**Background**

Cat owners who are out all day want a litter box that removes the waste by itself. We make small household appliances and want to add a self-cleaning cat litter box to the range. It should sell in the lower middle of the market, so cost counts in every piece, though not at the expense of the cat. We have our own toolroom, press shop, plastics moulding, paint line and assembly lines. Regular suppliers cover castings, turned parts, springs, extrusions, textiles, motors, electronics and packaging. We plan 50,000 a year.

**Goals**

- Clean a bed of 5 kg of clumping litter, or of pellets up to 3 by 12 mm, after each visit, in under 2 minutes.
- Serve cats of 1.5 to 10 kg, and never start with one inside. The product carries 200 N of cat and litter together.
- Store at least 4 litres of waste, report when the store is full, and let the owner empty it from the front without tools.
- Let the litter chamber come out for washing without tools.
- Look friendly, and say "cat" from across the room.

**Constraints**

- No more than 600 mm wide, 600 mm deep and 750 mm high; no more than 10 kg empty.
- An entry at least 250 mm clear in width and height, with its sill no more than 320 mm above the floor.
- It must not tip when a 10 kg cat stands on its front edge.
- Gaps between moving and fixed parts round the entry stay under 6 mm.
- A trapped paw, an open housing or a missing waste container must stop the dangerous motion without relying on software.
- Supply is an outside adapter of 12 V and 24 W with a 5.5 by 2.1 mm plug. There is no mains voltage inside.
- It stands indoors, in damp air with ammonia and litter dust.

# The design

**Getting clumps out of five kilos of litter**

The first choice is what moves. A rake through a fixed tray would be lower. A tray of 350 by 450 mm holds 6 litres at a depth of 38 mm, and a 4 litre store still fits beside it within 600 mm. But the tines plough the whole bed and scrape whatever sticks to the floor. Their carriage also runs in the dust and has to be cleared before the tray can be washed. I turn the whole chamber instead and let gravity do the sorting.

So the chamber is a drum on a level axis, with the cat's entry in its front. It is 480 mm across at the wall and 422 mm long. A sieve hangs along the left wall. As the drum turns anticlockwise, seen from the front, the bed stays low and the sieve comes under it. Litter runs through into a pocket behind a partition, while clumps stay on top. The openings have slots 7 mm wide and cross-slots of 37 by 9.6 mm, so a 3 by 12 mm pellet passes.

After 215° a port of 134 by 160 mm faces straight down, and the partition has become a ramp at 52° that leads to it. On the way back the sieve, which only hangs on two pins, swings aside by up to 36° and lets the litter return. It needs no motor. I estimate the pocket at 7 litres and the bed at 6.6 litres to the brim, so a full bed should fit; that needs a filling test.

Wet litter sticks to a rigid floor. The bed therefore lies in a soft TPE liner with a steel disc of 0.45 kg under it. Overhead, the disc pulls the floor down and the liner sheds its crust. Five 7 mm holes in the drum's back let air in behind it.

**Carrying a cat on a drum that lifts out**

Waste falls, so its container goes underneath, and the machine stands on legs to make room. The container's rim ends at 134 mm and the drum's axis lies at 404 mm. The sill's highest point is then 274 mm above the floor.

A bearing at the back alone would leave the entry free, but 98 N of cat on the sill, 0.44 m ahead of it, puts 43 N m into a short journal. I put four acetal rollers under the drum instead, 28° to each side of the bottom and 98 mm ahead of and behind the middle. The rear journal then locates it and stops it tipping forward.

For the worst case I put 151 N on the sill, with 49 N of litter and 34 N of drum at the middle. The moment about the front rollers is 151 × 0.114 − 83 × 0.098 = 9 N m. That lifts the journal with 9 / 0.329 = 27 N and loads each front roller with 148 N. The drum would tip out of its gear, so a hinged latch closes over the journal. Nothing yet keeps the owner from leaving it open after a wash: the rear cover needs a rib that won't pass an open latch. Latch and upright are both ABS, so damp moves them together and the 1 mm hook keeps its hold.

Each leg is a hollow tube round a floating post. The post carries the foot's load up to a load cell in the leg's socket, about 165 mm above the floor and any puddle on it. Spring arms guide it, so nothing rubs beside the cell. A passive infrared sensor in the front panel also watches for a cat.

**Turning it**

If all the litter clung at a radius of 200 mm, it would need 5 × 9.81 × 0.20 = 9.8 N m. The disc adds 1.0 N m and the rollers about 0.8 N m, which makes 11.6 N m. I rate the drive at 12 N m and limit the current at 15 N m, which leaves 15 − 11.6 = 3.4 N m for the drag of the pile seals round the waste opening. That drag has yet to be measured.

A toothed ring round the drum's flange would give more ratio, but the port cuts through that flange. The gear goes on the closed back: 90 teeth of module 2.5 against a pinion of 15. A bought worm gearmotor of 3.5 N m and 10 rpm gives 21 N m through this 6:1 before losses. Its worm holds the drum without a brake.

At 15 N m the tooth force is 15 / 0.1125 = 133 N. On a drum tooth 5.9 mm high, 5.3 mm thick at its root and 7.2 mm in mesh, that bends with about 23 MPa, where acetal yields at about 65 MPa. The notch at the root and fatigue aren't in that sum, so a running test at 15 N m must show the tooth's life. The pinion is zinc and runs in its own 6802 bearing, so most of the side load stays off the gearbox.

**A paw in the wrong place**

The port's edge passing the waste opening could act as shears. A hinged bar along each side of the opening stands 6 mm proud of its lip and works two switches, one toward each end. Each pair blocks only the turn toward it, so the drum can back off. Ribs in the side shells press a paw or tail back into the port before it reaches the deck.

Reed sensors and spring contacts prove that the container, the side shells, the top cover and the rear cover are in place. All of these act on gates ahead of the motor bridge, not through the controller.

The drum carries no wires; two magnets in its gear pass a Hall sensor to mark home and dump. Leads stay in the base and run round the chute. The exceptions are those that climb the rear upright and one that is clipped up the left shell and ends at the spring contacts.

**Making 50,000 a year**

At this volume nearly every special piece is injection moulded. Housing, base and legs are ABS for stiffness and looks, with walls mostly 2.5 mm. What litter touches is mostly PP, which stands washing and ammonia. Rollers, gear, journal and posts are acetal because they slide or flex. The pinion is die-cast; the liner's disc and the cells' press plates are blanked.

The drum parts at its widest place, so both halves draw along the axis. Two mouldings half a metre across won't shrink alike. A tongue centres them, and the two dowels enter radial slots 0.8 mm longer than wide. Nine screws close the flange.

**Assembly and washing**

The base bottom takes the sockets with their cells, the main board, the switches and the rollers. The deck, complete with panel and drive, hangs 110 mm above it while its leads are plugged in, then seven screws close the base. Rails and legs follow. The closed drum is lowered onto its rollers and into mesh, the latch shuts, and the shell goes round it.

To wash the drum, the owner pulls off the eared cover, presses the side latches, removes sides and rear cover, swings the latch and lifts the drum out.

**Against the brief**

- Size: met, at 520 wide, 522 deep and 664 mm high.
- Mass: met by estimate, 8.2 kg.
- Entry: met, 294 mm wide and 276 mm high at the lip; sill at 274 mm.
- Waste: missed in use, though the container slides out to the front by hand and holds about 5.9 litres to the brim. An infrared sensor reports it full when a heap stands about 22 mm below the rim. Filled level to there it holds about 4.7 litres. Its floor runs level to the back, since a shallow rear part would leave a little under 4. But the 0.7 litres to spare, over 5.7 dm², are gone once the waste lies 12 mm below its peak on average, and a heap falls away by more than that. Before release the container must become deeper still, on longer legs, until a filling test shows 4 litres under a real heap when the sensor trips. The sill can rise by 320 − 274 = 46 mm for that, at the price of a higher step for the cat.
- Cycle: met. 215° and a 25° overrun, each out and back, take 480 / 8 = 60 s at 8° a second, which leaves time for a pause.
- Tipping: met. The cat's 98 N × 0.072 m = 7.1 N m stands against 80 N × 0.176 m = 14 N m.
- Gaps at the entry: 3 to 5 mm as drawn, against a limit of 6 mm. Not shown for moulded parts until their spread and the drum's play are added up.
- Payload of 200 N: the rollers' load is worked out above; the whole load path is to be tested.
- Litter and sieving: to be tested with both kinds.
- Sensing a 1.5 kg cat: to be tested, since it is under 1% of the four cells' range.
- Washing without tools: met for the drum. The liner comes out of it only after nine screws, the price of a tight joint. Whether it may be washed in place is still to be asked of the client; if not, the flange needs clips.
- Stops without software: built in, still to be tested. A pinch bar twists, so with one switch a squeeze at the far corner might only just trip it. Each bar therefore has a second switch toward that end, in series with the first. The sides hold the rear cover captive. But if it were left off after a wash, the drum would still turn with its gears open, so it has a magnet and a reed of its own, in series with those of the other covers.
- Supply: met. The motor's limit of 1 A takes 12 W and the 3.3 V rail 3.3 × 0.6 = 2 W, so 14 W of the 24 W before the converter's losses. The socket suits the 5.5 by 2.1 mm plug, and only 12 V enters. 
- Damp, ammonia and dust: to be tested. The screws are stainless, but the liner's disc, the latch's washer and the load cells are only zinc-plated. Damp and ammonia attack zinc, so disc and washer must become stainless and the cells need a sealing coat. The pinion and the gearbox's case are solid zinc alloy, and the test must show that they last.
- Friendly look: the ears and the round shell answer it; buyers will judge.
- Cost: not costed.

The model doesn't have the longer legs, the still deeper container, the rear cover's rib, the stainless disc and washer or the cells' coating yet.

One more weak spot is the main board, where some plugs fit each other's sockets. Every interlock must be proved on its own input at the end of the line.

design.py (build123d, millimetres) builds the pieces and their assembly, and ends with product, the parts list, where each made piece names the folder of its shop programs. Its other words: bodies: what moves as one, the first standing still; joins: how the copies of a body hold; joints: a tree, each at 0 in the pose drawn; after: joints that move first; holds_by: the pair that keeps a setting, or hand, or load; stops: copies that meet at the end of a range; couples: gears, screws, belts and cables; followers: pushed along until they touch; cables: drawn only; order: each copy with the way it comes from, and how far; show: about six seconds of the product at work; comes_out: pulls right out; limbs: a latch, tab or flap that bends as part of its piece; carries: the load of its use; yearly: how many are made in a year; spec: the ratings, loads, sizes and flows of such a product; drives: what moves each axis; tools: tool points with their payload. Part 1 of 4:

FILE: design.py
"""Self-cleaning cat litter box: an open-front drum in an eared shell, on a four-legged base with a hanging bin."""

import functools
import itertools
import math

from build123d import *


def sind(angle):
    return math.sin(math.radians(angle))


def cosd(angle):
    return math.cos(math.radians(angle))


def tand(angle):
    return math.tan(math.radians(angle))


def polar(radius, angle):
    """x and z about the drum's axis; angles run counter-clockwise, seen from the front."""
    return radius * cosd(angle), radius * sind(angle)


# ---------------------------------------------------------------- general
WALL = 2.5
RIB = 1.8
DRAFT, DEEP_DRAFT = 0.6, 1
PLAY = 0.2
FAR = 700
AXIS_Z = 404  # the drum's axis above the floor
SIDES = (1, -1)
CORNERS = ((1, -1), (-1, -1), (1, 1), (-1, 1))
# thread-forming screws, ISO 7049: boss, pilot hole and clearance hole
BOSS = {2.2: 5, 2.9: 6.4, 3.9: 8.4}
PILOT = {2.2: 1.75, 2.9: 2.3, 3.9: 3.1}
CLEAR = {2.2: 2.5, 2.9: 3.2, 3.9: 4.3}
BOARD_T = 1.6
MAGNET_D, MAGNET_T, MAGNET_SEAT = 10, 3, 10.15

# ---------------------------------------------------------------- drum
DRUM_R, DRUM_WALL = 240, 3
DRUM_FRONT = -212
DRUM_REAR = 210
BELLY_R, SHOULDER_R = 1070, 138  # the two arcs of the drum's flank
BELLY_FROM, BELLY_TO = 2, 8  # the belly's slope at the joint and at the shoulder
NOSE_ROUND = 5
ENTRY_R, SILL, SILL_CORNER = 151.5, 134, 14
LIP_DEPTH, LIP_TAPER = 14, 4.5
FLANGE_R, FLANGE_SCREW_R, FLANGE_BOSS_H = 250, 245.6, 8
FLANGE_CLEAR = 3.6  # the flange's screw holes, ISO 273 coarse: the halves shrink unequally
TONGUE_H, TONGUE_T, TONGUE_LEAD = 2, 1.3, 0.3
PORT_ANGLE, PORT_W, PORT_L, PORT_CORNER = 55, 134, 160, 14  # waste port
DUMP = 270 - PORT_ANGLE  # the turn that brings the port over the bin
FLANGE_ANGLES = [PORT_ANGLE + 28 + 38 * k for k in range(9)]
DOWEL_D, DOWEL_L, DOWEL_ANGLES = 3.6, 11, (PORT_ANGLE + 85, PORT_ANGLE - 85)  # they clock the halves before anything inside meets
DOWEL_FLOAT = 0.8  # their holes are radial slots, so much longer than wide; the tongue centres the halves

HINGE_X, HINGE_Z, HINGE_D, PIVOT_L, PIVOT_LEAD = -163, 1, 5, 8.5, 1  # the sieve's pivot
SIEVE_HALF, SIEVE_T, SIEVE_R, SIEVE_GAP = 196.5, 2.4, 205, 1.2
BAR_X, BAR_TOP, BAR_H, BAR_PROUD = -146, 2, 11, 1.2
SIEVE_RIB, SIEVE_RIM, SIEVE_END_PLAY = 15, 7, 0.9
CELL_PITCH, CELL_W, CELL_H, CELL_SLOT, CELL_WEB, CELL_ROW, CELL_FIRST = 56, 37, 9.6, 7, 3.4, 26, -168
SIEVE_SWING = 36

BAFFLE_POINTS = ((153.5, 177.6), (163, 145), (169, 117))  # the partition's middle line: radius, angle
# Behind it the pocket takes 7 litres up to its lip at the dump; the liner holds 6.6 to the brim.
BAFFLE_PULL, BAFFLE_KNEE, BAFFLE_TURN, BAFFLE_BRINK = 138, 60, 13, 8  # the knee turns it into a ramp of 52 degrees at the dump
BAFFLE_FOOT = PORT_ANGLE + 18.5  # its last wall is radial, and stands in a groove beside the port
BAFFLE_RIBS, BAFFLE_RIB_X, BAFFLE_RIB_H = (-135, -81, -27, 27, 81, 135), (-75, 190), 12  # in the pocket
WING_FROM, WING_TO, WING_T, WING_DRAFT = (58, 196, 15), (176, 68, 28), 2.4, 0.7  # a wing's ends: x as the partition is drawn, y, height
FOOT_RIB_H, FOOT_RIB_TOP, FOOT_RIB_Y, RIB_LEAN = 4, 1.2, (2.5, 166), 16  # the groove's ribs; their lean gives them draft along the belly
REST_H, REST_T, REST_FROM = 3, 2, 126  # the rib under the ramp's edge, and the angle where it starts
BAFFLE_NOTCH_Y, BAFFLE_NOTCH_Z = 189, 22
PEG_D, PEG_Y, PEG_PLACES = 5, 191, ((165, 159), (175, 122))

LINER_TOP, LINER_FLOOR, LINER_T = -146, -223, 1.5
LINER_X, LINER_Y, LINER_N, LINER_DRAFT, LINER_SKIRT = 173, 196, 2.9, 3, 10
BEAD_T, BEAD_SQUEEZE = 2.5, 0.5  # the liner's edge seals between its frame and the drum's wall
KEEPER_W, KEEPER_NOSE, KEEPER_SLOPE = 3.5, 1, 12  # the rib that runs round over the liner's rim
WEIGHT_D, WEIGHT_T, WEIGHT_SCREW = 96, 8, 6  # 0.45 kg
WEIGHT_SHIM = (6, 12, 1.2)  # DIN 988: the screw tightens on it, with the liner squeezed by a fifth
VENT_D, VENT_COUNT, VENT_PITCH, VENT_Z = 7, 5, 14, LINER_TOP - 10  # in the drum's back: air gets under the liner as it sags
VENTS = [(VENT_PITCH * (k - (VENT_COUNT - 1) / 2), VENT_Z) for k in range(VENT_COUNT)]

# ---------------------------------------------------------------- drive
MODULE, GEAR_TEETH, PINION_TEETH, SHIFT, BACKLASH, PRESSURE = 2.5, 90, 15, 0.3, 0.7, 20
DRUM_TORQUE, DRUM_PEAK = 12, 15  # N m; the peak is the current limit's, and motor and spur gears could give 19
CENTRES = MODULE * (GEAR_TEETH + PINION_TEETH) / 2
GEAR_Y, GEAR_W, GEAR_WEB_Y, GEAR_RIM_R, PINION_RIM_R, PINION_HUB_D = 214, 8, 217.5, 106, 13, 14
GEAR_SCREWS = [polar(62, 60 * k) for k in range(6)]
GEAR_RIB_FIRST = 40  # the ribs pass between the screws and the magnets
HUB_SCREWS = [polar(15, 90 + 120 * k) for k in range(3)]
GEAR_KEY, GEAR_PEG_D, GEAR_PEG_Y = polar(40, 90), 4, GEAR_WEB_Y + 2
HUB_R, HUB_FLANGE_R, SEAT_L, END_PLAY, HUB_LIFT = 25, 31, 12, 0.4, 0.8
HALL_R, HALL_ANGLE, MAGNET_Y, MAGNET_FLOOR = 84, -66, 218.8, 1.2
MAGNET_PLACES = [polar(HALL_R, HALL_ANGLE - turn) for turn in (0, DUMP)]
UPRIGHT_Y, UPRIGHT_T, UPRIGHT_HALF, UPRIGHT_DEEP, UPRIGHT_FOOT, UPRIGHT_SOLE = 225, 3, 50, 24, 67, 4
UPRIGHT_SCREWS = [(s * 59, y) for s in SIDES for y in (232, 243)]
UPRIGHT_PEGS, UPRIGHT_PEG_D = [(s * 53, 237.5) for s in SIDES], 3
MOTOR_Y = UPRIGHT_Y + UPRIGHT_T
LATCH_PIVOT, LATCH_PIN, LATCH_HOOK_X, LATCH_HOOK_Z, LATCH_SWING, HOOK_BEND, HOOK_ARM, BARB = (-38, -8), 6.4, 37, -20, 97, 3.3, 3, 1
LATCH_ROUND = 1.2  # at the roots of the latch's web and hook
HALL_SIZE, HALL_PITCH, HALL_STAND = (22, 42), 32, 5.5
# worm gear motor 58 x 40, 12 V, 10 rpm, 3.5 N m
MOTOR_BOX, MOTOR_END, MOTOR_D, MOTOR_L = (58, 40, 33), 18, 31.5, 52
SHAFT_D, SHAFT_OUT, SHAFT_FLAT, SHAFT_FLAT_L, BUSH_D = 8, 15, 7, 12, 13
MOTOR_HOLES = [(x, y) for x in (-35, 13) for y in (-15, 15)]
MOTOR_TAG_X, MOTOR_TAG_Y = MOTOR_END - MOTOR_BOX[0] - MOTOR_L - 4, 10.4
BEARING_BORE, BEARING_D, BEARING_W, BEARING_RINGS = 15, 24, 5, (17.9, 18.4)  # 6802: takes the teeth's side load off the motor's shaft
BEARING_Z, BEARING_LIP, BEARING_GLUE = 1.4, 21.5, 0.15  # it lines up on the shaft while its glue sets, which takes up the pilot's play
BUSH_H, BUSH_PLAY = 1, 0.08  # the gearbox's bush is its pilot; one core pin forms this hole and the bearing's seat
PINION_GAP = 0.4  # between the pinion's teeth and the bearing's outer ring
SET_SCREW = (3, 12)
ROLLER_R, ROLLER_W, ROLLER_Y, ROLLER_ANGLE, PIN_D, PIN_L = 14, 14, 98, 28, 5, 30
TRACK_W = 18  # the band of the drum that the rollers run on

# ---------------------------------------------------------------- shell
SHELL_R, SHELL_ARC = 260, 505
RIM_R, RIM_Y, RIM_BEVEL, RIM_ROUND = 226, -143.5, 4, 4
BACK_R, BACK_Y, BACK_LIP_R = 228, 151, 233.5  # where the rear cover's lip lies in its groove
DOME_CENTRE, DOME_KNEE, DOME_EDGE, DOME_CROWN = 98, 250, (147, 265), 271  # the rear cover: a ball with a nearly flat back
SEAM_ANGLE, LINE_Y, LINE_W, LINE_DEEP = 37.5, -12, 0.8, 0.3
EAR_Y, EAR_T, EAR_R, EAR_CENTRE, EAR_ANGLE, EAR_BASE = -46, 4, 39.5, 268.5, 48, 45
EAR_TABS, EAR_TAB_W = (157, 185), 12
# Four hooks hold the top cover, beside the port's lane. Their barbs slope at 45 degrees, so that a pull of about 12 N on each lifts it off.
HOOK_Y, HOOK_W, HOOK_X, HOOK_T, HOOK_BARB, HOOK_ROOT, HOOK_TIP = 96, 10, 194.6, 1.2, 0.6, 150.3, 137
SHELF_Z, SHELF_T, SHELF_X = 141.2, 1.7, 191.2  # a side shell's shelves: underside, thickness, inner edge
BLADE_Y, BLADE_X, BLADE_W, BLADE_T = 86, 195, 4, 1.5  # a blade by each hook keeps the side shell in line with the cover
# Ribs in the side shells press a paw or a tail back into the port before it reaches the deck, whose edge they cover.
FENDER_YS = [s * (15 + 11 * k) for s in SIDES for k in range(7)]
FENDER_T, FENDER_ANGLE = 1.15, -17  # their ramp ends here, at the bowl's gap
TAB_SPANS, TAB_SLOPE, TAB_L = ((-112, -88), (88, 112)), 42, 10  # the side shells' foot tabs
PANEL_SPAN, PANEL_TOP, PANEL_CORNER, PANEL_GAP, PANEL_SINK = (-74, 12), -89, 12, 0.5, 1.5
CATCH_SPAN, BRACKET_SPAN, BRACKET_X = (-54, -28), (-57.5, -27.5), 233.8
LEDGE_Z, LEDGE_W = -1.5, 1.3  # where the latch catches under the deck
BRACKET_SCREWS, BRACKET_Z, BRACKET_T = (-53.5, -31.5), -81, 2.3
GUARD_Y, GUARD_Z, GUARD_X, GUARD_T = 59, -155, 192, 5  # the right side's magnet, whose axis lies along its reed
BACK_GUARD = (118, 206)  # x and y of the rear cover's magnet, which lies likewise
# The left side carries a reed for the top cover's magnet, and takes its lead from two spring contacts in the deck.
HOOD_Y, HOOD_REED, HOOD_REED_AT, HOOD_MAGNET, HOOD_MAGNET_AT = 116, (5, 20), (238, 144), (6, 5), (240.2, 141.2)  # diameter, length; radius, angle
CONTACT_AT, CONTACT_SIZE, CONTACT_PITCH, CONTACT_LIFT = (-175.5, 122), (4, 10, 3.5), 4, 1
LEAD_Y, LEAD_R, LEAD_D, LEAD_CLIPS = 134.5, 237.7, 2, (156, 180, 204)  # that reed's twin lead

# ---------------------------------------------------------------- base
SEAM_Z, DECK_Z, FLOOR_Z = 183, 241, 135
FOOT_Z = DECK_Z - AXIS_Z
# z, sag at the front, half width, front, rear, fullness at the front and at the rear
TOP_ROWS = ((SEAM_Z, 0, 213, 248, 274, 3, 2.45), (197.5, 4, 212.3, 246, 273, 3, 2.42), (214, 10, 210.7, 240, 271.5, 3.05, 2.38),
            (229, 19, 208.2, 227, 269.5, 3.05, 2.32), (DECK_Z, 28, 205.5, 203, 267, 3, 2.25), (253, 0, 200, 150, 261, 3, 2.2))
BOTTOM_ROWS = ((SEAM_Z, 0, 213, 248, 274, 3, 2.45), (173, 0, 212, 246.5, 272.5, 3, 2.48), (162, 0, 209, 243, 269, 3.05, 2.55),
               (151.5, 0, 203.5, 236, 262, 3.1, 2.6), (142.5, 0, 195, 225, 251, 3.1, 2.6), (FLOOR_Z, 0, 180, 209, 235, 3.1, 2.6))
SADDLE = 54  # the front sags this many degrees to each side, under the entry
BOWL_GAP, GROOVE_R, GROOVE_HALF = 5, 255, 12
CHUTE_X, CHUTE_Y, CHUTE_CORNER, COLLAR_H = 84, 87, 4, 5
MOUTH_X, MOUTH_Y, MOUTH_CORNER = 77.5, 83.2, 3  # the bowl overhangs the chute as far as this
SEAM_LINE = 0.5  # the groove between the halves
BASE_SCREWS = [(s * 156, t * 48, 202) for s, t in CORNERS] + [(0, -180, 181), (88, 222, 225), (-88, 222, 225)]  # x, y, where the halves meet
TOWER_D = 9
CABLE_HOLE, CABLE_HOLE_D = (33, 243), 12
NOTCH_W, NOTCH_Y, NOTCH_Z, NOTCH_ROUND = 72, -196, 149, 4
OVAL_AT, OVAL_SIZE, OVAL_TURN, OVAL_DEEP = (191, -130), (9.5, 4.5), 30, 0.5
SEAL_W, SEAL_H, SEAL_Y, SEAL_ARC, SEAL_ANGLE, SEAL_SPAN = 8, 6.5, 97, 22, 23, (16, 101)  # the flange's groove passes them and drains into the chute
LANE_X, CLIP_YS = 99, (-60, 60)  # the harness runs round the chute
JACK_AT, JACK_D = (-88, 190), 8  # 5.5 x 2.1 barrel socket, M8 x 1
SOUND_AT = (87, 176)
MAIN_AT, MAIN_SIZE, MAIN_HOLES = (0, 183, 146), (130, 76), (59, 32)
# keyed sockets on the main board: x, y, turn
SOCKETS = {"power": (-44, 31, 0), "motor": (-30, 31, 0), "hall": (42, 31, 0), "hood": (-45, -32, 0), "bin": (-35, -32, 0),
           "pinch left": (-25, -32, 0), "level": (-13, -32, 0), "pinch right": (12, -32, 0), "panel": (31, -32, 0), "cover": (48, -32, 0),
           "cell 1": (59, -18, 90), "cell 2": (-59, -18, 90), "cell 3": (59, -6, 90), "cell 4": (-59, -6, 90), "rear": (59, 8, 90)}
PLUG_H = 8
# the bin-full sensor looks down into the bin; under the port it sees a heap that stands 22 below the rim
LEVEL_Y, LEVEL_Z, LEVEL_TILT, LEVEL_D, LEVEL_L, LEVEL_RIBS = 85, 146, 22, 8, 24, (95, 103)
REED_SIZE, REED_EAR, REED_PITCH, REED_STAND = (23, 7, 6.5), 3, 14, 7.5
BIN_REED, COVER_REED, REAR_REED = (-62, -174), (187, GUARD_Y), (BACK_GUARD[0] - 7.5, BACK_GUARD[1])
# Pinch bars: a flap along each whole side of the mouth, hinged behind the chute's wall. Its roof slides under the bowl's lip,
# so that no pellet falls behind it, and that room is open to the bin.
PINCH_X, PINCH_Z, PINCH_PIN, PINCH_SWING = 91.5, 143, 4, 7.9
PINCH_FACE, PINCH_REAR, PINCH_END, PINCH_T, PINCH_HALF, PINCH_SEAT = 71.5, 79.4, 82.6, 2.2, 52.3, 55.5
ROOF_GAP, ROOF_TILT = 1, 9  # tilted against the bowl, it keeps this gap as it swings
PINCH_NUB, NUB_Y, NUB_H, ARM_H, ARM_T = 94, 36, 20.5, 9, 2.6
PINCH_ARMS = ((-PINCH_HALF, ARM_H), (PINCH_HALF, ARM_H), (-NUB_Y, NUB_H), (NUB_Y, NUB_H))
# subminiature microswitch 20 x 10 with a plain lever
SWITCH_SIZE, SWITCH_BELOW, SWITCH_PITCH, SWITCH_HOLE, SWITCH_TAGS = (19.8, 10.2, 6.4), 2.9, 9.5, 2.35, (-8, 0.8, 8)
SWITCH_Z, SWITCH_FREE, SWITCH_TIP, SWITCH_PLUNGER = 158, 11.25, 6.5, -2.5
LEVER_HINGE, LEVER_L, LEVER_W, LEVER_LIFT, LEVER_SWING = (-8.6, 7.6, SWITCH_SIZE[2] / 2), 16, 3.6, 12.5, 10.5

# control panel: x and z of what shows on the base's front
LIGHTS, LIGHT_D = ((36, 192), (57, 194), (77, 197), (97, 201.5)), 4.4
BUTTON_AT, BUTTON_D, BUTTON_LEAN = (120, -222.4, 212.5), 16, (22, 41)  # lean: to the right, upward
DISC_AT, DISC_D, DISC_LEAN = (116.5, -232.3, 191.5), 10, (21, 8)
PANEL_Y, CARRIER_Y, CARRIER_T = -190, -197, 2.2  # the board's face and the carrier's back
PANEL_OUTLINE = ((26, 169), (140, 169), (140, 208), (130, 219), (108, 219), (88, 204), (66, 201), (26, 195.5))
PANEL_SCREWS, PANEL_SOCKET = ((52, 176), (134, 201)), (76, 176)
CARRIER_FEET, CARRIER_FOOT_Y = ((18, 195), (143, 195)), -206  # x, z of their upper face
TACT_W, TACT_BODY, TACT_H, TACT_KNOB, TACT_SPAN, TACT_PITCH, TACT_CLICK = 6, 3.5, 5, 3.5, 9, 4.5, 0.25  # tactile switch 6 x 6 x 5
TACT_OVER = 0.25  # the button's stop lies this far past the click
TACT_STROKE = PLAY + TACT_CLICK + TACT_OVER
DISC_KEY, BUTTON_ROUND = (3.6, 1.3), 0.7  # the small key on the disc's left; the round on the button's edge
WINDOW_T, WINDOW_TUBE = 0.8, (10.2, 12.6)  # the dark disc's face is thin enough to pass a body's heat
PIR_D, PIR_FLANGE, PIR_CAN, PIR_BACK = 8.2, 9.2, 4.5, 3.4  # a TO-5 can close behind the disc, with a view of 44 degrees to each side

# ---------------------------------------------------------------- legs
LEG_TOP, LEG_SPLAY, LEG_HEADING = (152, 150, 131), 14, 52
LEG_D, LEG_TAPER, LEG_END_Z = 47, 1.1, 4.5
SPIGOT_FROM, SPIGOT_TO, SPIGOT_WALL = 7, 28, 2.2  # along the leg from where it leaves the base
SNAP_W, SNAP_SLIT, SNAP_BARB = 9, 13, 0.6
COLLAR_R, COLLAR_WALL, COLLAR_IN, COLLAR_ROUND = 29.6, 2.2, 1.1, 1.2
SOCKET_WALL, SOCKET_EAR, SOCKET_EAR_W, SOCKET_EAR_T, SOCKET_WAIST = 2, 33, 16, 4, 27  # its ears stand at its waist
LOAD_CELL, LOAD_CELL_T, LOAD_CELL_Z, LOAD_BUTTON = 34, 2.5, 34.5, 2  # 50 kg half-bridge cell
POST_D, POST_WALL, POST_RING, PLATE_D, PLATE_T = 28, 2.4, (18.6, 20.8), 25, 1.5
GUIDE_Z, GUIDE_HUB, GUIDE_ARM, GUIDE_ARM_W = -122, 12.9, 15.5, 2.6  # the spring that guides the post's foot
PAD_D, PAD_T, PAD_EDGE, PAD_TOP_D, PAD_PLUG, PAD_GRIP = 36, 3.5, 2, 27, 10, 0.4

# ---------------------------------------------------------------- bin
BIN_WALL, BIN_PLAY = 2.2, 1
BIN_TOP = FLOOR_Z - BIN_PLAY
BIN_FLOOR, BIN_CORNER, BIN_ROUND = 21, 30, 27
BIN_WELL = ((BIN_FLOOR, 94, -149, 135), (BIN_TOP, 103, -156, 142))  # z, half width, front and rear at the floor and at the rim
BIN_RIM_X, BIN_RIM_FRONT, BIN_RIM_SIDE, BIN_RIM_REAR, BIN_SKIRT = 113, -221, -183, 152, 11
BIN_TRAVEL = 390
BIN_MAGNET = (BIN_REED[0] + 7.5, BIN_REED[1] - REED_SIZE[1])  # under one end of its reed, where the field runs along it
RING_MAGNET, RING_SINK = (4, 12, 3), 5.7
SCENT_Y, SCENT_SIZE, SCENT_DEEP = -186, (62, 32), 14.5  # deodoriser well
RAIL_HALF, RAIL_LIP, RAIL_OUT, RAIL_SCREW = 116, 104.5, 131, (124, 68)

# ---------------------------------------------------------------- frames
AXIS = Pos(0, 0, AXIS_Z)
TO_REAR, TO_FRONT, UPSIDE = Rot(-90, 0, 0), Rot(90, 0, 0), Rot(180, 0, 0)  # turn +z to +y, to -y and to -z
MOTOR = Location(Plane((0, MOTOR_Y, -CENTRES), x_dir=(0, 0, -1), z_dir=(0, -1, 0)))
BAFFLE = Rot(0, 90 - BAFFLE_PULL, 0)
HEADINGS = [math.degrees(math.atan2(t * sind(LEG_HEADING), s * cosd(LEG_HEADING))) for s, t in CORNERS]
HIPS = [Pos(s * LEG_TOP[0], t * LEG_TOP[1], 0) * Rot(0, 0, heading) for (s, t), heading in zip(CORNERS, HEADINGS)]
SPLAY = Pos(0, 0, LEG_TOP[2]) * Rot(0, -LEG_SPLAY, 0)
SOCKET_EARS = [(0, SOCKET_EAR), (0, -SOCKET_EAR), (-SOCKET_EAR, 0)]
SOCKET_SCREWS = [(SPLAY * Pos(x, y, SOCKET_WAIST)).position - (0, 0, SOCKET_EAR_T / 2) for x, y in SOCKET_EARS]  # under the level ears
LEVEL = Pos(0, LEVEL_Y, LEVEL_Z) * Rot(LEVEL_TILT, 0, 0)
CONTACT = Pos(*CONTACT_AT, FOOT_Z + CONTACT_LIFT)
REEDS = [Pos(*BIN_REED, FLOOR_Z + WALL + REED_STAND),
         *[Pos(*at, DECK_Z - WALL - REED_STAND) * Rot(0, 0, -90) * UPSIDE for at in (COVER_REED, REAR_REED)]]
HALVES = [Rot(0, 0, turn) for turn in (0, 180)]
PINCH_SEATS = [half * Pos(PINCH_X, t * PINCH_SEAT, PINCH_Z) for half in HALVES for t in SIDES]
# the first switch of each bar, then the second of each
SWITCHES = [half * Pos(PINCH_NUB - NUB_H * tand(DRAFT) + SWITCH_FREE, t * NUB_Y - SWITCH_TIP, SWITCH_Z) * Rot(0, 0, 90) for t in SIDES for half in HALVES]
HALL_X, HALL_Z = polar(HALL_R, HALL_ANGLE)
HALL = Pos(HALL_X, MOTOR_Y + HALL_STAND, HALL_Z) * TO_REAR
BIN_POST = Pos(*BIN_MAGNET, BIN_TOP - RING_SINK)
REED_PLACE, MAGNET_PLACE = (Pos(x, HOOD_Y, z) for x, z in (polar(*HOOD_REED_AT), polar(*HOOD_MAGNET_AT)))
PANEL = Pos(0, PANEL_Y + BOARD_T, 0) * TO_FRONT


# ---------------------------------------------------------------- shapes that several pieces share
def stud(d, h, draft=DRAFT):
    """A drafted round, d across at z = 0, that narrows toward h (downward if h is negative)."""
    return Solid.make_cone(d / 2, d / 2 - abs(h) * tand(draft), abs(h), Plane.XY if h > 0 else Plane((0, 0, 0), z_dir=(0, 0, -1)))


def long_stud(d, more, h, draft=DRAFT):
    """A drafted slot, d across at z = 0 and so much more along x, that narrows toward h."""
    with BuildPart() as block:
        for z, less in ((0, 0), (h, h * tand(draft))):
            with BuildSketch(Plane.XY.offset(z)):
                SlotCenterToCenter(more, d - 2 * less)
        loft(ruled=True)
    return block.part


def boss(screw, h):
    """A screw boss with its mouth at z = 0 and its root h below."""
    return stud(BOSS[screw], -h, -DRAFT) - stud(PILOT[screw], -h, DRAFT * min(1, 18 / h))


def slab(w, l, h, corner=0, draft=DRAFT):
    """A drafted block, w by l at z = 0, that narrows toward h."""
    if not corner:
        return prism(oblong((w, l)), h, draft)
    lean = abs(h) * tand(draft)
    with BuildPart() as block:
        for z, less in ((0, 0), (h, lean)):
            with BuildSketch(Plane.XY.offset(z)):
                RectangleRounded(w - 2 * less, l - 2 * less, corner - less)
        loft(ruled=True)
    return block.part


def oblong(size):
    return [(s * size[0] / 2, t * size[1] / 2) for s, t in ((-1, -1), (1, -1), (1, 1), (-1, 1))]


def prism(points, h, draft=DRAFT):
    """A drafted prism on a counter-clockwise polygon at z = 0, that narrows toward h."""
    corners, lean, far = [Vector(*p) for p in points], abs(h) * tand(draft), []
    for before, here, after in zip(corners[-1:] + corners, corners, corners[1:] + corners[:1]):
        a, b = (Vector(0, 0, 1).cross(way).normalized() for way in (here - before, after - here))
        far.append(here + (a + b) * (lean / (1 + a.dot(b))) + Vector(0, 0, h))
    return Solid.make_loft([Wire.make_polygon(corners), Wire.make_polygon(far)], ruled=True)


def span(x=(-FAR, FAR), y=(-FAR, FAR), z=(-FAR, FAR)):
    """A box between limits."""
    x, y, z = sorted(x), sorted(y), sorted(z)
    return Solid.make_box(x[1] - x[0], y[1] - y[0], z[1] - z[0], Plane((x[0], y[0], z[0])))


def along_y(points, y0=-FAR, y1=FAR):
    """A straight prism on a polygon of x and z."""
    return Solid.extrude(Face(Wire.make_polygon([(x, y0, z) for x, z in points])), (0, y1 - y0, 0))


def turned(points, axis=Axis.Y):
    """A polygon of radius and y (or z), turned about that axis."""
    return Solid.revolve(Face(Wire.make_polygon([(r, h, 0) if axis == Axis.Y else (r, 0, h) for r, h in points])), 360, axis)


def plan(z, sag, half, front, rear, n_front, n_rear, count=36):
    """Points of a cushion's outline: a superellipse whose front sags."""
    points = []
    for k in range(count):
        t = 360 * k / count
        n, length = (n_front, front) if cosd(t) > 0 else (n_rear, rear)
        reach = (abs(sind(t)) ** n + abs(cosd(t)) ** n) ** (-1 / n)
        dip = sag * (1 + cosd(180 * min(min(t, 360 - t) / SADDLE, 1))) / 2
        points.append(Vector(half * reach * sind(t), -length * reach * cosd(t), z - dip))
    return points


def hoop(points):
    return Wire([Edge.make_spline(points, periodic=True, parameters=list(range(len(points) + 1)))])


def inset(points, by):
    """A level outline, moved inward."""
    return [p + Vector(0, 0, 1).cross(b - a).normalized() * by for a, p, b in zip(points[-1:] + points, points, points[1:] + points[:1])]


@functools.cache
def cushion(rows, wall=0):
    """Half of the base from its seam on, or with wall the room inside it."""
    rings = [plan(*row) for row in rows]
    way = 1 if rows[-1][0] > rows[0][0] else -1
    if wall:
        inner = [[p - Vector(0, 0, way * (TONGUE_H + 0.5)) for p in inset(rings[0], wall - 0.1)]]
        for below, ring, above in zip(rings, rings[1:], rings[2:]):
            normals = [(b - a).cross(up - down).normalized() * way for a, b, down, up in zip(ring[-1:] + ring, ring[1:] + ring[:1], below, above)]
            inner.append([p - normal * wall for p, normal in zip(ring, normals)])
        rings = inner + [[p - Vector(0, 0, way * wall) for p in inset(rings[-1], wall / 5)]]
    return Solid.make_loft([hoop(ring) for ring in rings])


def seam_prism(by, z0, z1):
    """The base's outline at its seam, moved inward, between two heights."""
    return Solid.extrude(Face(hoop(inset(plan(z0, *TOP_ROWS[0][1:]), by))), (0, 0, z1 - z0))


KNEE_Y = BELLY_R * (sind(BELLY_TO) - sind(BELLY_FROM))
KNEE_R = DRUM_R - BELLY_R * (cosd(BELLY_FROM) - cosd(BELLY_TO))


def drum_r(y, off=0):
    """Radius of the drum's flank at y, or of a face that stands off it."""
    if abs(y) <= KNEE_Y + off * sind(BELLY_TO):
        return DRUM_R - BELLY_R * cosd(BELLY_FROM) + math.sqrt((BELLY_R + off) ** 2 - (abs(y) + BELLY_R * sind(BELLY_FROM)) ** 2)
    return KNEE_R - SHOULDER_R * cosd(BELLY_TO) + math.sqrt((SHOULDER_R + off) ** 2 - (abs(y) - KNEE_Y + SHOULDER_R * sind(BELLY_TO)) ** 2)


@functools.cache
def globe(off=0, halves=SIDES, nose=0):
    """The drum's solid body, or one that stands off it; halves: 1 the rear, -1 the front."""
    knee = KNEE_Y + off * sind(BELLY_TO)
    ends = [DRUM_REAR + off if 1 in halves else 0, DRUM_FRONT - off if -1 in halves else 0]
    with BuildPart() as body:
        with BuildSketch() as section:
            with BuildLine():
                for half, end in zip(SIDES, ends):
                    for a, b in ((0, half * knee), (half * knee, end)) if end else ():
                        ThreePointArc(*[(drum_r(y, off), y) for y in (a, (a + b) / 2, b)])
                Polyline((drum_r(ends[0], off), ends[0]), (0, ends[0]), (0, ends[1]), (drum_r(ends[1], off), ends[1]))
            make_face()
            if nose:
                fillet([v for v in section.vertices() if v.X > 1 and abs(v.Y) > knee + 1], nose)
        revolve(axis=Axis.Y)
    return body.part.moved(Rot(0, -PORT_ANGLE, 0))


def shell_r(y, off=0):
    return SHELL_R - SHELL_ARC + math.sqrt((SHELL_ARC + off) ** 2 - y * y)


@functools.cache
def barrel(off=0):
    """The solid inside the shell's outer face, or inside one that stands off it."""
    with BuildPart() as body:
        with BuildSketch():
            with BuildLine():
                arc = ThreePointArc(*[(shell_r(y, off), y) for y in (-DRUM_REAR, 0, DRUM_REAR)])
                Polyline(arc @ 1, (0, DRUM_REAR), (0, -DRUM_REAR), arc @ 0)
            make_face()
        revolve(axis=Axis.Y)
    return body.part.moved(Rot(0, 90, 0))


@functools.cache
def shell_ring():
    """The whole shell: a barrel with a bevelled rim in front, a fine line near its middle and a groove for the rear cover."""
    front, rear, lip = RIM_Y + RIM_BEVEL, BACK_Y + 3.5, BACK_LIP_R + PLAY
    with BuildPart() as ring:
        with BuildSketch() as section:
            with BuildLine():
                outer = ThreePointArc(*[(shell_r(y), y) for y in (front, 0, rear)])
                inner = ThreePointArc(*[(shell_r(y, -WALL), y) for y in (front + 2.2, 0, BACK_Y - 4.5)])
                Polyline(outer @ 0, (RIM_R, RIM_Y), (RIM_R, RIM_Y + 2.6), inner @ 0)
                Polyline(outer @ 1, (BACK_R + 2, rear + 1), (BACK_R + 0.4, rear + 1), (BACK_R + 0.4, BACK_Y + 1.9), (lip, BACK_Y + 1.1), (lip, BACK_Y - 1.1),
                         (BACK_R + 1, BACK_Y - 1.8), (BACK_R + 1, BACK_Y - 3.2), inner @ 1)
            make_face()
            fillet(section.vertices().sort_by_distance(outer @ 0)[0], RIM_ROUND)
            with Locations((shell_r(LINE_Y), LINE_Y)):
                RegularPolygon(LINE_W / 2, 4, mode=Mode.SUBTRACT)
        revolve(axis=Axis.Y)
    return ring.part.moved(Rot(0, 90, 0))


def foot_x(y):
    """Where the shell's outer face stands on the deck."""
    return math.sqrt(shell_r(y) ** 2 - FOOT_Z ** 2)


def along_foot(points, ys):
    """A section, given from the shell's foot line, that runs along this line between two y."""
    return Solid.make_loft([Wire.make_polygon([(foot_x(y) + x, y, FOOT_Z + z) for x, z in points]) for y in ys], ruled=True)


def on_tab(x, z, off=0):
    """A place on a sloping tab, or one that stands square off it."""
    return x + z / tand(TAB_SLOPE) + off * sind(TAB_SLOPE), z - off * cosd(TAB_SLOPE)


TAB_OUT, TAB_IN = -0.6, -3.1
TAB = (on_tab(TAB_OUT, 0.8), on_tab(TAB_IN, 0.8), on_tab(TAB_IN, -TAB_L), on_tab(TAB_OUT, -TAB_L))
CATCH = (*TAB[:3], on_tab(TAB_OUT - 0.6, -TAB_L), on_tab(TAB_OUT, LEDGE_Z - 0.7, LEDGE_W), on_tab(TAB_OUT, LEDGE_Z, LEDGE_W), on_tab(TAB_OUT, LEDGE_Z))
LEDGE = (on_tab(TAB_OUT + PLAY, LEDGE_Z), on_tab(TAB_OUT + PLAY, -2 * WALL), on_tab(TAB_OUT + PLAY, LEDGE_Z, 2))  # cut from the deck, square to the pull


def gear_outline(teeth, shift, first, less=0):
    """Involute teeth; first: the angle of one tooth; less: what draft takes off all round."""
    pitch = MODULE * teeth / 2
    base, root, tip = pitch * cosd(PRESSURE), pitch - MODULE * (1.35 - shift) - less, pitch + MODULE * (1 + shift) - less
    involute = lambda a: math.tan(a) - a
    half = lambda r: math.degrees((math.pi / 2 + 2 * shift * tand(PRESSURE)) / teeth - (BACKLASH / 4 + 1.2 * less) / pitch
                                  + involute(math.radians(PRESSURE)) - involute(math.acos(min(base / r, 1))))
    radii = [root + (tip - root) * k / 5 for k in range(6)]
    flanks = [[Vector(*polar(r, first + 360 * k / teeth + s * half(r))) for r in radii[::-s]] for k in range(teeth) for s in (-1, 1)]
    return Face(Wire([edge for flank, following in zip(flanks, flanks[1:] + flanks[:1])
                      for edge in (Edge.make_spline(flank), Edge.make_line(flank[-1], following[0]))]))


TRACK_R = drum_r(ROLLER_Y)
ROLLER_X, ROLLER_Z = polar(TRACK_R + ROLLER_R, ROLLER_ANGLE - 90)
ROLLERS = [(s * ROLLER_X, t * ROLLER_Y, AXIS_Z + ROLLER_Z) for s, t in CORNERS]
CRADLE_Y = ROLLER_W / 2 + 0.6 + WALL / 2  # from a roller's middle to the middle of a cradle's cheek


# ---------------------------------------------------------------- base
@functools.cache
def bowl(off=0):
    """The hollow that the drum lies in, with the groove for its flange."""
    groove = turned([(200, -GROOVE_HALF - 14 - off), (GROOVE_R + off, -GROOVE_HALF - 0.8 * off), (GROOVE_R + off, GROOVE_HALF + 0.8 * off), (200, GROOVE_HALF + 14 + off)])
    return AXIS * (globe(BOWL_GAP + off) + Rot(0, -PORT_ANGLE, 0) * groove)


def chute(off=0, lean=1):
    """The waste chute, or a body that stands off it; it widens upward, or with lean -1 downward."""
    return Pos(0, 0, FLOOR_Z + WALL + 0.5) * slab(2 * (CHUTE_X + off), 2 * (CHUTE_Y + off), 60, CHUTE_CORNER + off, -lean * DRAFT)


def chute_mouth(off=0):
    """The opening in the bowl."""
    return Pos(0, 0, AXIS_Z - GROOVE_R - 2 * WALL) * slab(2 * (MOUTH_X + off), 2 * (MOUTH_Y + off), 50, MOUTH_CORNER + off, -DRAFT)


def panel_holes():
    """Holes for the lights, the button and the dark disc; they open toward the front."""
    holes = [(x, z, LIGHT_D + 0.3) for x, z in LIGHTS] + [(BUTTON_AT[0], BUTTON_AT[2], BUTTON_D + 1.6), (DISC_AT[0], DISC_AT[2], DISC_D + 0.9)]
    key = Pos(DISC_AT[0] - DISC_D / 2, DISC_AT[1] + 10, DISC_AT[2]) * TO_FRONT * slab(DISC_KEY[0] + 0.5, DISC_KEY[1] + 0.5, 60, 0, -DRAFT)
    return [Pos(x, CARRIER_Y - 6, z) * TO_FRONT * stud(d - 0.6, 110, -DRAFT) for x, z, d in holes] + [key]


def deck_openings():
    """What passes through the deck and the bowl from above: roller windows, cable holes, the spring contacts, and slots for the shell."""
    windows = [Pos(x, y, z - 12) * slab(2 * ROLLER_R + 2, ROLLER_W + 1.2, 40, 2, -1) for x, y, z in ROLLERS]
    holes = [Pos(s * CABLE_HOLE[0], CABLE_HOLE[1], DECK_Z - 5) * stud(CABLE_HOLE_D, 10, -1) for s in SIDES]
    holes.append(Pos(*CONTACT_AT, DECK_Z - 3) * slab(CONTACT_SIZE[0] + PLAY, CONTACT_SIZE[1] + PLAY, 6, 0, -1))
    inner, outer = on_tab(TAB_IN, -WALL)[0] - PLAY, TAB_OUT + PLAY
    slots = [along_foot([(outer, 2), (inner, 2), (inner, -4), (outer, -4)], (a - 0.3, b + 0.3)) for a, b in TAB_SPANS]
    slots.append(along_foot([on_tab(outer, 2), (inner - 2.5, 2), (inner - 2.5, -3), on_tab(outer, -3)], (CATCH_SPAN[0] - 0.3, CATCH_SPAN[1] + 0.3)))
    slots = [AXIS * slot for slot in slots]
    return windows + holes + slots + [slot.mirror(Plane.YZ) for slot in slots]


def chute_notches():
    """Notches in the chute's lower edge for the pinch bars, which screen them, and for the bin-full sensor, which fills its own."""
    bars = [half * Pos(CHUTE_X, y, FLOOR_Z) * slab(10, ARM_T + 1.6, PINCH_Z + h + 2.2 - FLOOR_Z, 0, 1) for half in HALVES for y, h in PINCH_ARMS]
    return bars + [Pos(0, CHUTE_Y, FLOOR_Z) * slab(LEVEL_D + 1, 10, LEVEL_Z + 6.5 - FLOOR_Z, 0, 1)]


def side_lines(rows):
    """The shell's fine line runs on down both flanks of the base."""
    return [span((s * 190, s * FAR), (LINE_Y - LINE_W / 2, LINE_Y + LINE_W / 2)) - cushion(rows, LINE_DEEP) for s in SIDES]


def pin_keepers():
    """Ribs that hold the roller pins down in their cradles, and stop their ends.."""
    start, end = CRADLE_Y + 2, PIN_L / 2 + PLAY
    over = [Pos(x, y + s * (start + end + PLAY) / 2, z + PIN_D / 2 + PLAY) * slab(RIB, end - start + PLAY, 16, 0, -DRAFT) for x, y, z in ROLLERS for s in SIDES]
    beside = [Pos(x, y + s * (end + 1.2), z - 1.5) * slab(RIB + 0.6, 2.4, 20, 0, -DRAFT) for x, y, z in ROLLERS for s in SIDES]
    return over, beside


def make_base_top():
    under_deck = DECK_Z - WALL
    keep = (cushion(TOP_ROWS, WALL / 2) & span(z=(0, DECK_Z - WALL / 2))) + span((-150, 150), (-195, 195), (FLOOR_Z, SEAM_Z + 1))
    with BuildPart() as inside:  # bowl, chute and bosses
        add(bowl(WALL) & span(z=(0, DECK_Z)))
        add(chute(WALL) - (chute(0, -1) - bowl(WALL)))
        with Locations(*BASE_SCREWS):
            add(UPSIDE * stud(BOSS[3.9], -20, -DRAFT))
        with Locations(*[(x, y, under_deck - 10) for x, y in UPRIGHT_SCREWS]):
            add(stud(BOSS[3.9], 14, -DRAFT))
        with Locations(*[(x, CARRIER_FOOT_Y, z) for x, z in CARRIER_FEET]):
            add(UPSIDE * boss(2.9, 34))
        with Locations(*REEDS[1:]):
            add(reed_posts(REED_STAND + WALL))
        for ribs in pin_keepers():
            add(ribs)
        with Locations(*[seat * Pos(-2, 0, PINCH_PIN / 2 + 0.3) for seat in PINCH_SEATS]):  # ribs keep the pinch bars' pins in their seats
            add(slab(8, 1.3, 40, 0, -DRAFT))
    with BuildPart() as top:
        add(cushion(TOP_ROWS))
        split(bisect_by=Plane.XY.offset(DECK_Z), keep=Keep.BOTTOM)
        add(cushion(TOP_ROWS, WALL) & span(z=(0, under_deck)), mode=Mode.SUBTRACT)
        add(panel_holes(), mode=Mode.SUBTRACT)
        add(seam_prism(WALL / 2 - 0.1, SEAM_Z - 2, SEAM_Z + TONGUE_H + PLAY), mode=Mode.SUBTRACT)  # rebate for the lower half's lip
        add(inside.part & keep)
        add(bowl(), mode=Mode.SUBTRACT)
        add(chute_mouth(), mode=Mode.SUBTRACT)
        with Locations(*[(x, y, DECK_Z) for x, y in UPRIGHT_PEGS]):  # they locate the upright
            add(turned([(0, 0), (UPRIGHT_PEG_D / 2, 0), (UPRIGHT_PEG_D / 2 - 0.03, 2.5), (UPRIGHT_PEG_D / 2 - 0.6, 3.5), (0, 3.5)], Axis.Z))
        pilots = [Pos(*at) * stud(PILOT[3.9], 11.5) for at in BASE_SCREWS] + [Pos(x, y, DECK_Z) * stud(PILOT[3.9], -13) for x, y in UPRIGHT_SCREWS]
        add(chute_notches(), mode=Mode.SUBTRACT)
        add(deck_openings(), mode=Mode.SUBTRACT)
        ledge = AXIS * along_foot(LEDGE, (CATCH_SPAN[0] - 0.3, CATCH_SPAN[1] + 0.3))
        add([ledge, ledge.mirror(Plane.YZ)], mode=Mode.SUBTRACT)
        add(pilots, mode=Mode.SUBTRACT)
        add(side_lines(TOP_ROWS), mode=Mode.SUBTRACT)
        with BuildSketch(Plane.XY.offset(SEAM_Z + 30)):  # small oval recess on the right shoulder
            with Locations(OVAL_AT):
                SlotOverall(*OVAL_SIZE, rotation=OVAL_TURN)
        add(extrude(amount=40, mode=Mode.PRIVATE) - Pos(0, 0, -2 * OVAL_DEEP) * cushion(TOP_ROWS), mode=Mode.SUBTRACT)
    return top.part


def sensor_posts(pitch, y, screw, hole, h):
    """A screw boss and a post with a peg, under a sensor that lies on z = 0."""
    with BuildPart() as posts:
        with Locations((-pitch / 2, y)):
            add(stud(BOSS[screw], -h, -DRAFT))
            add(stud(PILOT[screw], -min(h, 4 * screw)), mode=Mode.SUBTRACT)
        with Locations((pitch / 2, y)):
            add(stud(hole + 1, -h, -DRAFT))
            add(stud(hole - PLAY, 2.8))
    return posts.part


def reed_posts(h):
    return sensor_posts(REED_PITCH, 0, 2.9, CLEAR[2.9], h)


def finger_notch(off=0):
    with BuildPart() as notch:
        with Locations((0, NOTCH_Y - 40, FLOOR_Z - 5)):
            add(slab(NOTCH_W + 8 + 2 * off, 80 + 2 * off, NOTCH_Z - FLOOR_Z + 5 + off, 12 + off, 14))
        fillet(notch.faces().sort_by(Axis.Z)[-1].edges(), NOTCH_ROUND + off)
    return notch.part


def tower_bores():
    """The wells that the base's screws stand in."""
    return [Pos(x, y, z - WALL) * stud(TOWER_D, -110, -DEEP_DRAFT) for x, y, z in BASE_SCREWS]


def leg_collars(off=0):
    collar = stud(2 * (COLLAR_R - off), SEAM_Z - 12 - LEG_TOP[2] + off, -1)
    if not off:
        collar = collar.fillet(COLLAR_ROUND, collar.faces().sort_by(Axis.Z)[0].edges())
    return [hip * Pos(-COLLAR_IN, 0, LEG_TOP[2] + off) * collar for hip in HIPS]


def cradle(z):
    """Two cheeks with a notch for a roller's pin, on a rib; the pin's middle is the origin."""
    with BuildPart() as cheeks:
        with Locations(*[(0, s * CRADLE_Y, 1) for s in SIDES]):
            add(slab(11, WALL - 0.6, FLOOR_Z - z, 0, -DRAFT))
        with Locations((0, 0, -ROLLER_R - 2)):
            add(slab(RIB, 2 * CRADLE_Y + 16, FLOOR_Z + ROLLER_R + 3 - z, 0, -DRAFT))
        Cylinder(PIN_D / 2 + 0.05, PIN_L, rotation=(90, 0, 0), mode=Mode.SUBTRACT)
        add(slab(PIN_D + 0.1, PIN_L, 3, 0, -8), mode=Mode.SUBTRACT)
    return cheeks.part

def pinch_seat():
    """A notched cheek for a pinch bar's pin, whose middle is the origin."""
    with BuildPart() as cheek:
        with Locations((0, 0, 1.5)):
            add(slab(PINCH_PIN + 4, 2.6, FLOOR_Z - PINCH_Z - 0.5, 0, -DRAFT))
        Cylinder(PINCH_PIN / 2 + 0.15, 6, rotation=(90, 0, 0), mode=Mode.SUBTRACT)
        add(slab(PINCH_PIN + 0.3, 6, 3, 0, -8), mode=Mode.SUBTRACT)
    return cheek.part


def level_cradle():
    """Two notched ribs that aim the bin-full sensor."""
    with BuildPart() as ribs:
        for y in LEVEL_RIBS:
            top = LEVEL_Z + (y - LEVEL_Y) * tand(LEVEL_TILT) + 1.5
            with Locations((0, y, top)):
                add(slab(LEVEL_D + 5, RIB - 0.2, FLOOR_Z + 1 - top, 0, -DRAFT))
        with Locations(LEVEL):
            Cylinder(LEVEL_D / 2 + 0.03, 4 * LEVEL_L, rotation=(90, 0, 0), mode=Mode.SUBTRACT)
            add(slab(LEVEL_D + 0.06, 4 * LEVEL_L, 4, 0, -8), mode=Mode.SUBTRACT)
    return ribs.part


def make_base_bottom():
    floor = FLOOR_Z + WALL
    with BuildPart() as inside:
        add(finger_notch(WALL))
        with Locations((0, 0, floor + COLLAR_H)):  # collar round the chute
            add(slab(2 * (CHUTE_X + WALL + RIB + 0.5), 2 * (CHUTE_Y + WALL + RIB + 0.5), -COLLAR_H - 2, CHUTE_CORNER + 5, -DRAFT))
            add(slab(2 * (CHUTE_X + WALL + 0.5), 2 * (CHUTE_Y + WALL + 0.5), -COLLAR_H - 2, CHUTE_CORNER + 3), mode=Mode.SUBTRACT)
        with Locations(*PINCH_SEATS):
            add(pinch_seat())
        with Locations(*ROLLERS):
            add(cradle(ROLLERS[0][2]))
        with Locations(*[(s * ROLLER_X, 0, floor + 9) for s in SIDES]):  # floor ribs from leg to leg
            add(slab(RIB - 0.3, 2 * LEG_TOP[1] + 20, -11, 0, -DRAFT))
        with Locations(*[(s * (ROLLER_X + 52), t * (ROLLER_Y - CRADLE_Y), floor + 14) for s, t in CORNERS]):
            add(slab(104, RIB - 0.3, -16, 0, -DRAFT))
        with Locations(*[(s * (LANE_X + 4), y, floor + 14) for s in SIDES for y in CLIP_YS]):  # fins that keep the harness by the chute
            add(slab(RIB, 10, -16, 0, -DRAFT))
        with Locations(*BASE_SCREWS):
            add(stud(TOWER_D + 2 * COLLAR_WALL, -100, -DEEP_DRAFT))
        with Locations(*[hip * Pos(*at) for hip in HIPS for at in SOCKET_SCREWS]):
            add(boss(3.9, 22))
        with Locations(*[(MAIN_AT[0] + s * MAIN_HOLES[0], MAIN_AT[1] + t * MAIN_HOLES[1], MAIN_AT[2]) for s, t in CORNERS]):
            add(boss(2.9, 11))
        with Locations(*[(MAIN_AT[0], MAIN_AT[1] + t * MAIN_HOLES[1], MAIN_AT[2]) for t in SIDES]):
            add(stud(3.6, -11, -DRAFT))
        with Locations(*[(s * RAIL_SCREW[0], t * RAIL_SCREW[1], floor + 6) for s, t in CORNERS]):
            add(stud(BOSS[2.9], -8, -DRAFT))
        with Locations(REEDS[0]):
            add(reed_posts(REED_STAND + WALL))
        add(level_cradle())
        with Locations(*SWITCHES):
            add(sensor_posts(SWITCH_PITCH, 0, 2.2, SWITCH_HOLE, SWITCH_Z - FLOOR_Z))
    with BuildPart() as room:
        add(cushion(BOTTOM_ROWS, WALL))
        add(leg_collars(COLLAR_WALL))
        add(inside.part, mode=Mode.SUBTRACT)
    with BuildPart() as bottom:
        add(cushion(BOTTOM_ROWS))
        add(seam_prism(WALL / 2 + 0.05, SEAM_Z, SEAM_Z + TONGUE_H))  # lip
        add(leg_collars())
        add(room.part, mode=Mode.SUBTRACT)
        add(inside.part & span(z=(SEAM_Z + TONGUE_H, DECK_Z)))
        with Locations((0, BIN_RIM_REAR + WALL / 2, FLOOR_Z)):  # the bin's rear stop
            add(slab(90, WALL, -6))
        add([finger_notch(), Pos(0, 0, -4) * chute(0.7) & span(z=(0, floor + 1)), *tower_bores()], mode=Mode.SUBTRACT)
        screw_holes = [Pos(*at) * stud(CLEAR[3.9], -WALL, -DRAFT) for at in BASE_SCREWS]
        leg_holes = [hip * Pos(-0.3, 0, LEG_TOP[2]) * stud(LEG_D + 3.2, COLLAR_WALL, -1) for hip in HIPS]
        rail_pilots = [Pos(s * RAIL_SCREW[0], t * RAIL_SCREW[1], FLOOR_Z) * stud(PILOT[2.9], 9) for s, t in CORNERS]
        add([*screw_holes, *leg_holes, *rail_pilots, Pos(*JACK_AT, FLOOR_Z) * stud(JACK_D + PLAY, WALL, -DRAFT)], mode=Mode.SUBTRACT)
        with Locations((*SOUND_AT, FLOOR_Z)):  # slots for the buzzer
            with GridLocations(5, 23, 7, 2):
                add(slab(2.6, 20, WALL, 1, -DRAFT), mode=Mode.SUBTRACT)
        add(side_lines(BOTTOM_ROWS), mode=Mode.SUBTRACT)
        add(span(z=(SEAM_Z - SEAM_LINE, SEAM_Z + 1)) - seam_prism(SEAM_LINE, SEAM_Z - 1, SEAM_Z + 2), mode=Mode.SUBTRACT)
    return bottom.part


def make_rail():
    """Lies along y under the base; the bin's rim slides on its lip."""
    lip_top = -(FLOOR_Z - BIN_TOP) - BIN_WALL
    step = BIN_RIM_X + BIN_PLAY
    with BuildPart() as rail:
        with Locations(((step + RAIL_OUT) / 2, 0, 0)):
            add(slab(RAIL_OUT - step, 2 * RAIL_HALF, -WALL, 2))
        with Locations((step + WALL / 2, 0, -1)):
            add(slab(WALL, 2 * RAIL_HALF - 6, lip_top + 0.5))
        with Locations(((RAIL_LIP + step + WALL) / 2 - 0.1, 0, lip_top)):
            add(slab(step + WALL - RAIL_LIP, 2 * RAIL_HALF - 6.2, -WALL, 2))
        with Locations(*[(RAIL_SCREW[0], t * RAIL_SCREW[1]) for t in SIDES]):
            Cylinder(CLEAR[2.9] / 2, 3 * WALL, mode=Mode.SUBTRACT)
    return rail.part


def make_roller():
    """A wheel about z, cored from both sides; its tread has the track's draft, and is larger toward +z."""
    half, bore = ROLLER_W / 2, PIN_D / 2 + 0.1
    side = [(ROLLER_R - 2, half), (ROLLER_R - 2.2, 1.2), (bore + 2.3, 1.2), (bore + 2.1, half), (bore + 0.4, half), (bore + 0.07, half - 0.4)]
    with BuildPart() as roller:
        with BuildSketch(Plane.XZ):
            Polygon(*[(ROLLER_R + z * tand(DRAFT), z) for z in (-half, half)], *side, (bore, 0), *[(r, -z) for r, z in side[::-1]], align=None)
        revolve(axis=Axis.Z)
    return roller.part


def over_roof(deep=0):
    """In a pinch bar's frame, all that lies over its roof, and so much of the roof."""
    edge = Pos(PINCH_REAR, 0, AXIS_Z - PINCH_Z - math.sqrt((DRUM_R + BOWL_GAP) ** 2 - PINCH_REAR ** 2))
    return edge * Rot(0, -ROOF_TILT, 0) * edge.inverse() * Pos(0, 0, -PINCH_Z) * bowl(WALL + ROOF_GAP + deep)


def flap(face=PINCH_FACE, off=0):
    """A block over the flap's plan."""
    return Pos((face + PINCH_REAR + off) / 2, 0, 0) * slab(PINCH_REAR + off - face, 2 * (PINCH_END + off), 40)


def make_pinch_bar():
    """A flap that stands proud of the bowl's lip, on arms through the wall: what is caught swings it onto the switches' levers. Its pins lie at z = 0."""
    middle = (PINCH_FACE + PINCH_REAR) / 2
    wall = CHUTE_X + WALL + (PINCH_Z - FLOOR_Z - WALL - 0.5) * tand(DRAFT)
    with BuildPart() as hollow:
        add(flap(PINCH_FACE + PINCH_T, 2))
        add(over_roof(PINCH_T), mode=Mode.SUBTRACT)
        with Locations(*[(middle, y, 0) for y, h in PINCH_ARMS]):  # webs from the roof to the arms
            add(slab(20, ARM_T, 40, 0, -DRAFT), mode=Mode.SUBTRACT)
    with BuildPart() as bar:
        add(flap())
        add([over_roof(), hollow.part], mode=Mode.SUBTRACT)
        for y, h in PINCH_ARMS:
            with Locations(((PINCH_REAR - 1 + PINCH_NUB) / 2, y, 0)):
                add(slab(PINCH_NUB - PINCH_REAR + 1, ARM_T, h))
        with Locations(*[(wall + RIB / 2, t * NUB_Y, 0) for t in SIDES]):  # at rest these heads lie on the wall
            add(slab(RIB, 9, NUB_H))
        with Locations(*[Pos(PINCH_X, t * (PINCH_HALF + 2.5), 0) * TO_REAR for t in SIDES]):
            Cylinder(PINCH_PIN / 2, 8)
    return bar.part


def seal(ys, arc, pile=None):
    """A length of pile strip at its free height, which the drum presses down to the bowl's gap; pile: the radius of a level top."""
    with BuildPart() as strip:
        with BuildSketch(Plane.YZ.rotated((0, -arc / 2, 0))):
            with BuildLine():
                back = ThreePointArc(*[(y, -drum_r(y, BOWL_GAP)) for y in (ys[0], sum(ys) / 2, ys[1])])
                top = Line(*[(y, -pile) for y in ys]) if pile else ThreePointArc(*[(y, -drum_r(y, BOWL_GAP - SEAL_H)) for y in (ys[0], sum(ys) / 2, ys[1])])
                for end in (0, 1):
                    Line(back @ end, top @ end)
            make_face()
        revolve(axis=Axis.Y, revolution_arc=arc)
    return strip.part


SIDE_SEAL_ARC = math.degrees(SEAL_W / DRUM_R)


def make_end_seal():
    return seal((SEAL_Y - SEAL_W / 2, SEAL_Y + SEAL_W / 2), 2 * SEAL_ARC, TRACK_R + BOWL_GAP - SEAL_H)


def make_side_seal():
    return seal(SEAL_SPAN, SIDE_SEAL_ARC)


# ---------------------------------------------------------------- control panel
def leaning(at, lean, back=0):
    """The plane that touches the base's front at a place, or one that lies behind it."""
    normal = Vector(sind(lean[0]) * cosd(lean[1]), -cosd(lean[0]) * cosd(lean[1]), sind(lean[1]))
    return Plane(Vector(at) - normal * back, z_dir=normal)


def behind(plane):
    return plane.location * span((-60, 60), (-60, 60), (-60, 0))


CAP_WALL, CAP_BACK = 1.5, {BUTTON_D: 5.65, DISC_D: 3.5}  # a cap's wall; from the skin to its flange


def cap(d, lean, proud, wall):
    """A hollow cap about y with a leaning face, and a flange that lies behind the base's wall; its origin is the middle of its face."""
    here, flange = (0, 0, 0), CAP_BACK[d]
    with BuildPart() as piece:
        add(Pos(0, 25, 0) * TO_FRONT * stud(d + 0.5, 40) & behind(leaning(here, lean, -proud)))
        add(Pos(0, 25, 0) * TO_FRONT * stud(d + 4.7, 40) & behind(leaning(here, lean, flange)))
        add(behind(leaning(here, lean, flange + CAP_WALL)), mode=Mode.SUBTRACT)
        add(Pos(0, 25, 0) * TO_FRONT * stud(d + 0.5 - 2 * wall, 40) & behind(leaning(here, lean, wall - proud)), mode=Mode.SUBTRACT)
    return piece.part


def make_button():
    tip = PANEL_Y - TACT_H - PLAY - BUTTON_AT[1]
    with BuildPart() as button:
        add(cap(BUTTON_D, BUTTON_LEAN, 0.2, CAP_WALL))
        fillet(button.faces().sort_by_distance((0, -1, 1))[0].edges(), BUTTON_ROUND)
        add(Pos(0, tip, 0) * TO_FRONT * stud(2.8, tip + 4, -DRAFT) & behind(leaning((0, 0, 0), BUTTON_LEAN, 0.6)))  # stem
        shoulder = CARRIER_Y - CARRIER_T - TACT_STROKE - BUTTON_AT[1]
        add(Pos(0, shoulder, 0) * TO_FRONT * slab(7, 1.2, shoulder + 6, 0, -DRAFT) & behind(leaning((0, 0, 0), BUTTON_LEAN, 0.6)))  # stop ribs
    return button.part


def make_sensor_window():
    end, (bore, tube) = CARRIER_Y - CARRIER_T - 0.1 - DISC_AT[1], WINDOW_TUBE
    with BuildPart() as window:
        add(cap(DISC_D, DISC_LEAN, 0.1, WINDOW_T))
        key = Pos(-(DISC_D + DISC_KEY[0] / 2 - 0.4) / 2, 4, 0) * TO_FRONT * slab(DISC_KEY[0] / 2 + 0.4, DISC_KEY[1] + 0.1, 10)
        add(key & behind(leaning((0, 0, 0), DISC_LEAN, -0.1)) - behind(leaning((0, 0, 0), DISC_LEAN, CAP_BACK[DISC_D] + 0.5)))
        sleeve = Pos(0, end, 0) * TO_FRONT * (stud(tube, end + 2, -DRAFT) - stud(bore, end + 2))  # round the sensor's stalk
        add(sleeve & behind(leaning((0, 0, 0), DISC_LEAN, CAP_BACK[DISC_D] + 0.5)))
        add(Pos(0, end, 0) * TO_FRONT * slab(2 * DISC_D, RIB + PLAY, 2.7, 0, 1), mode=Mode.SUBTRACT)  # keyed on the carrier
    return window.part
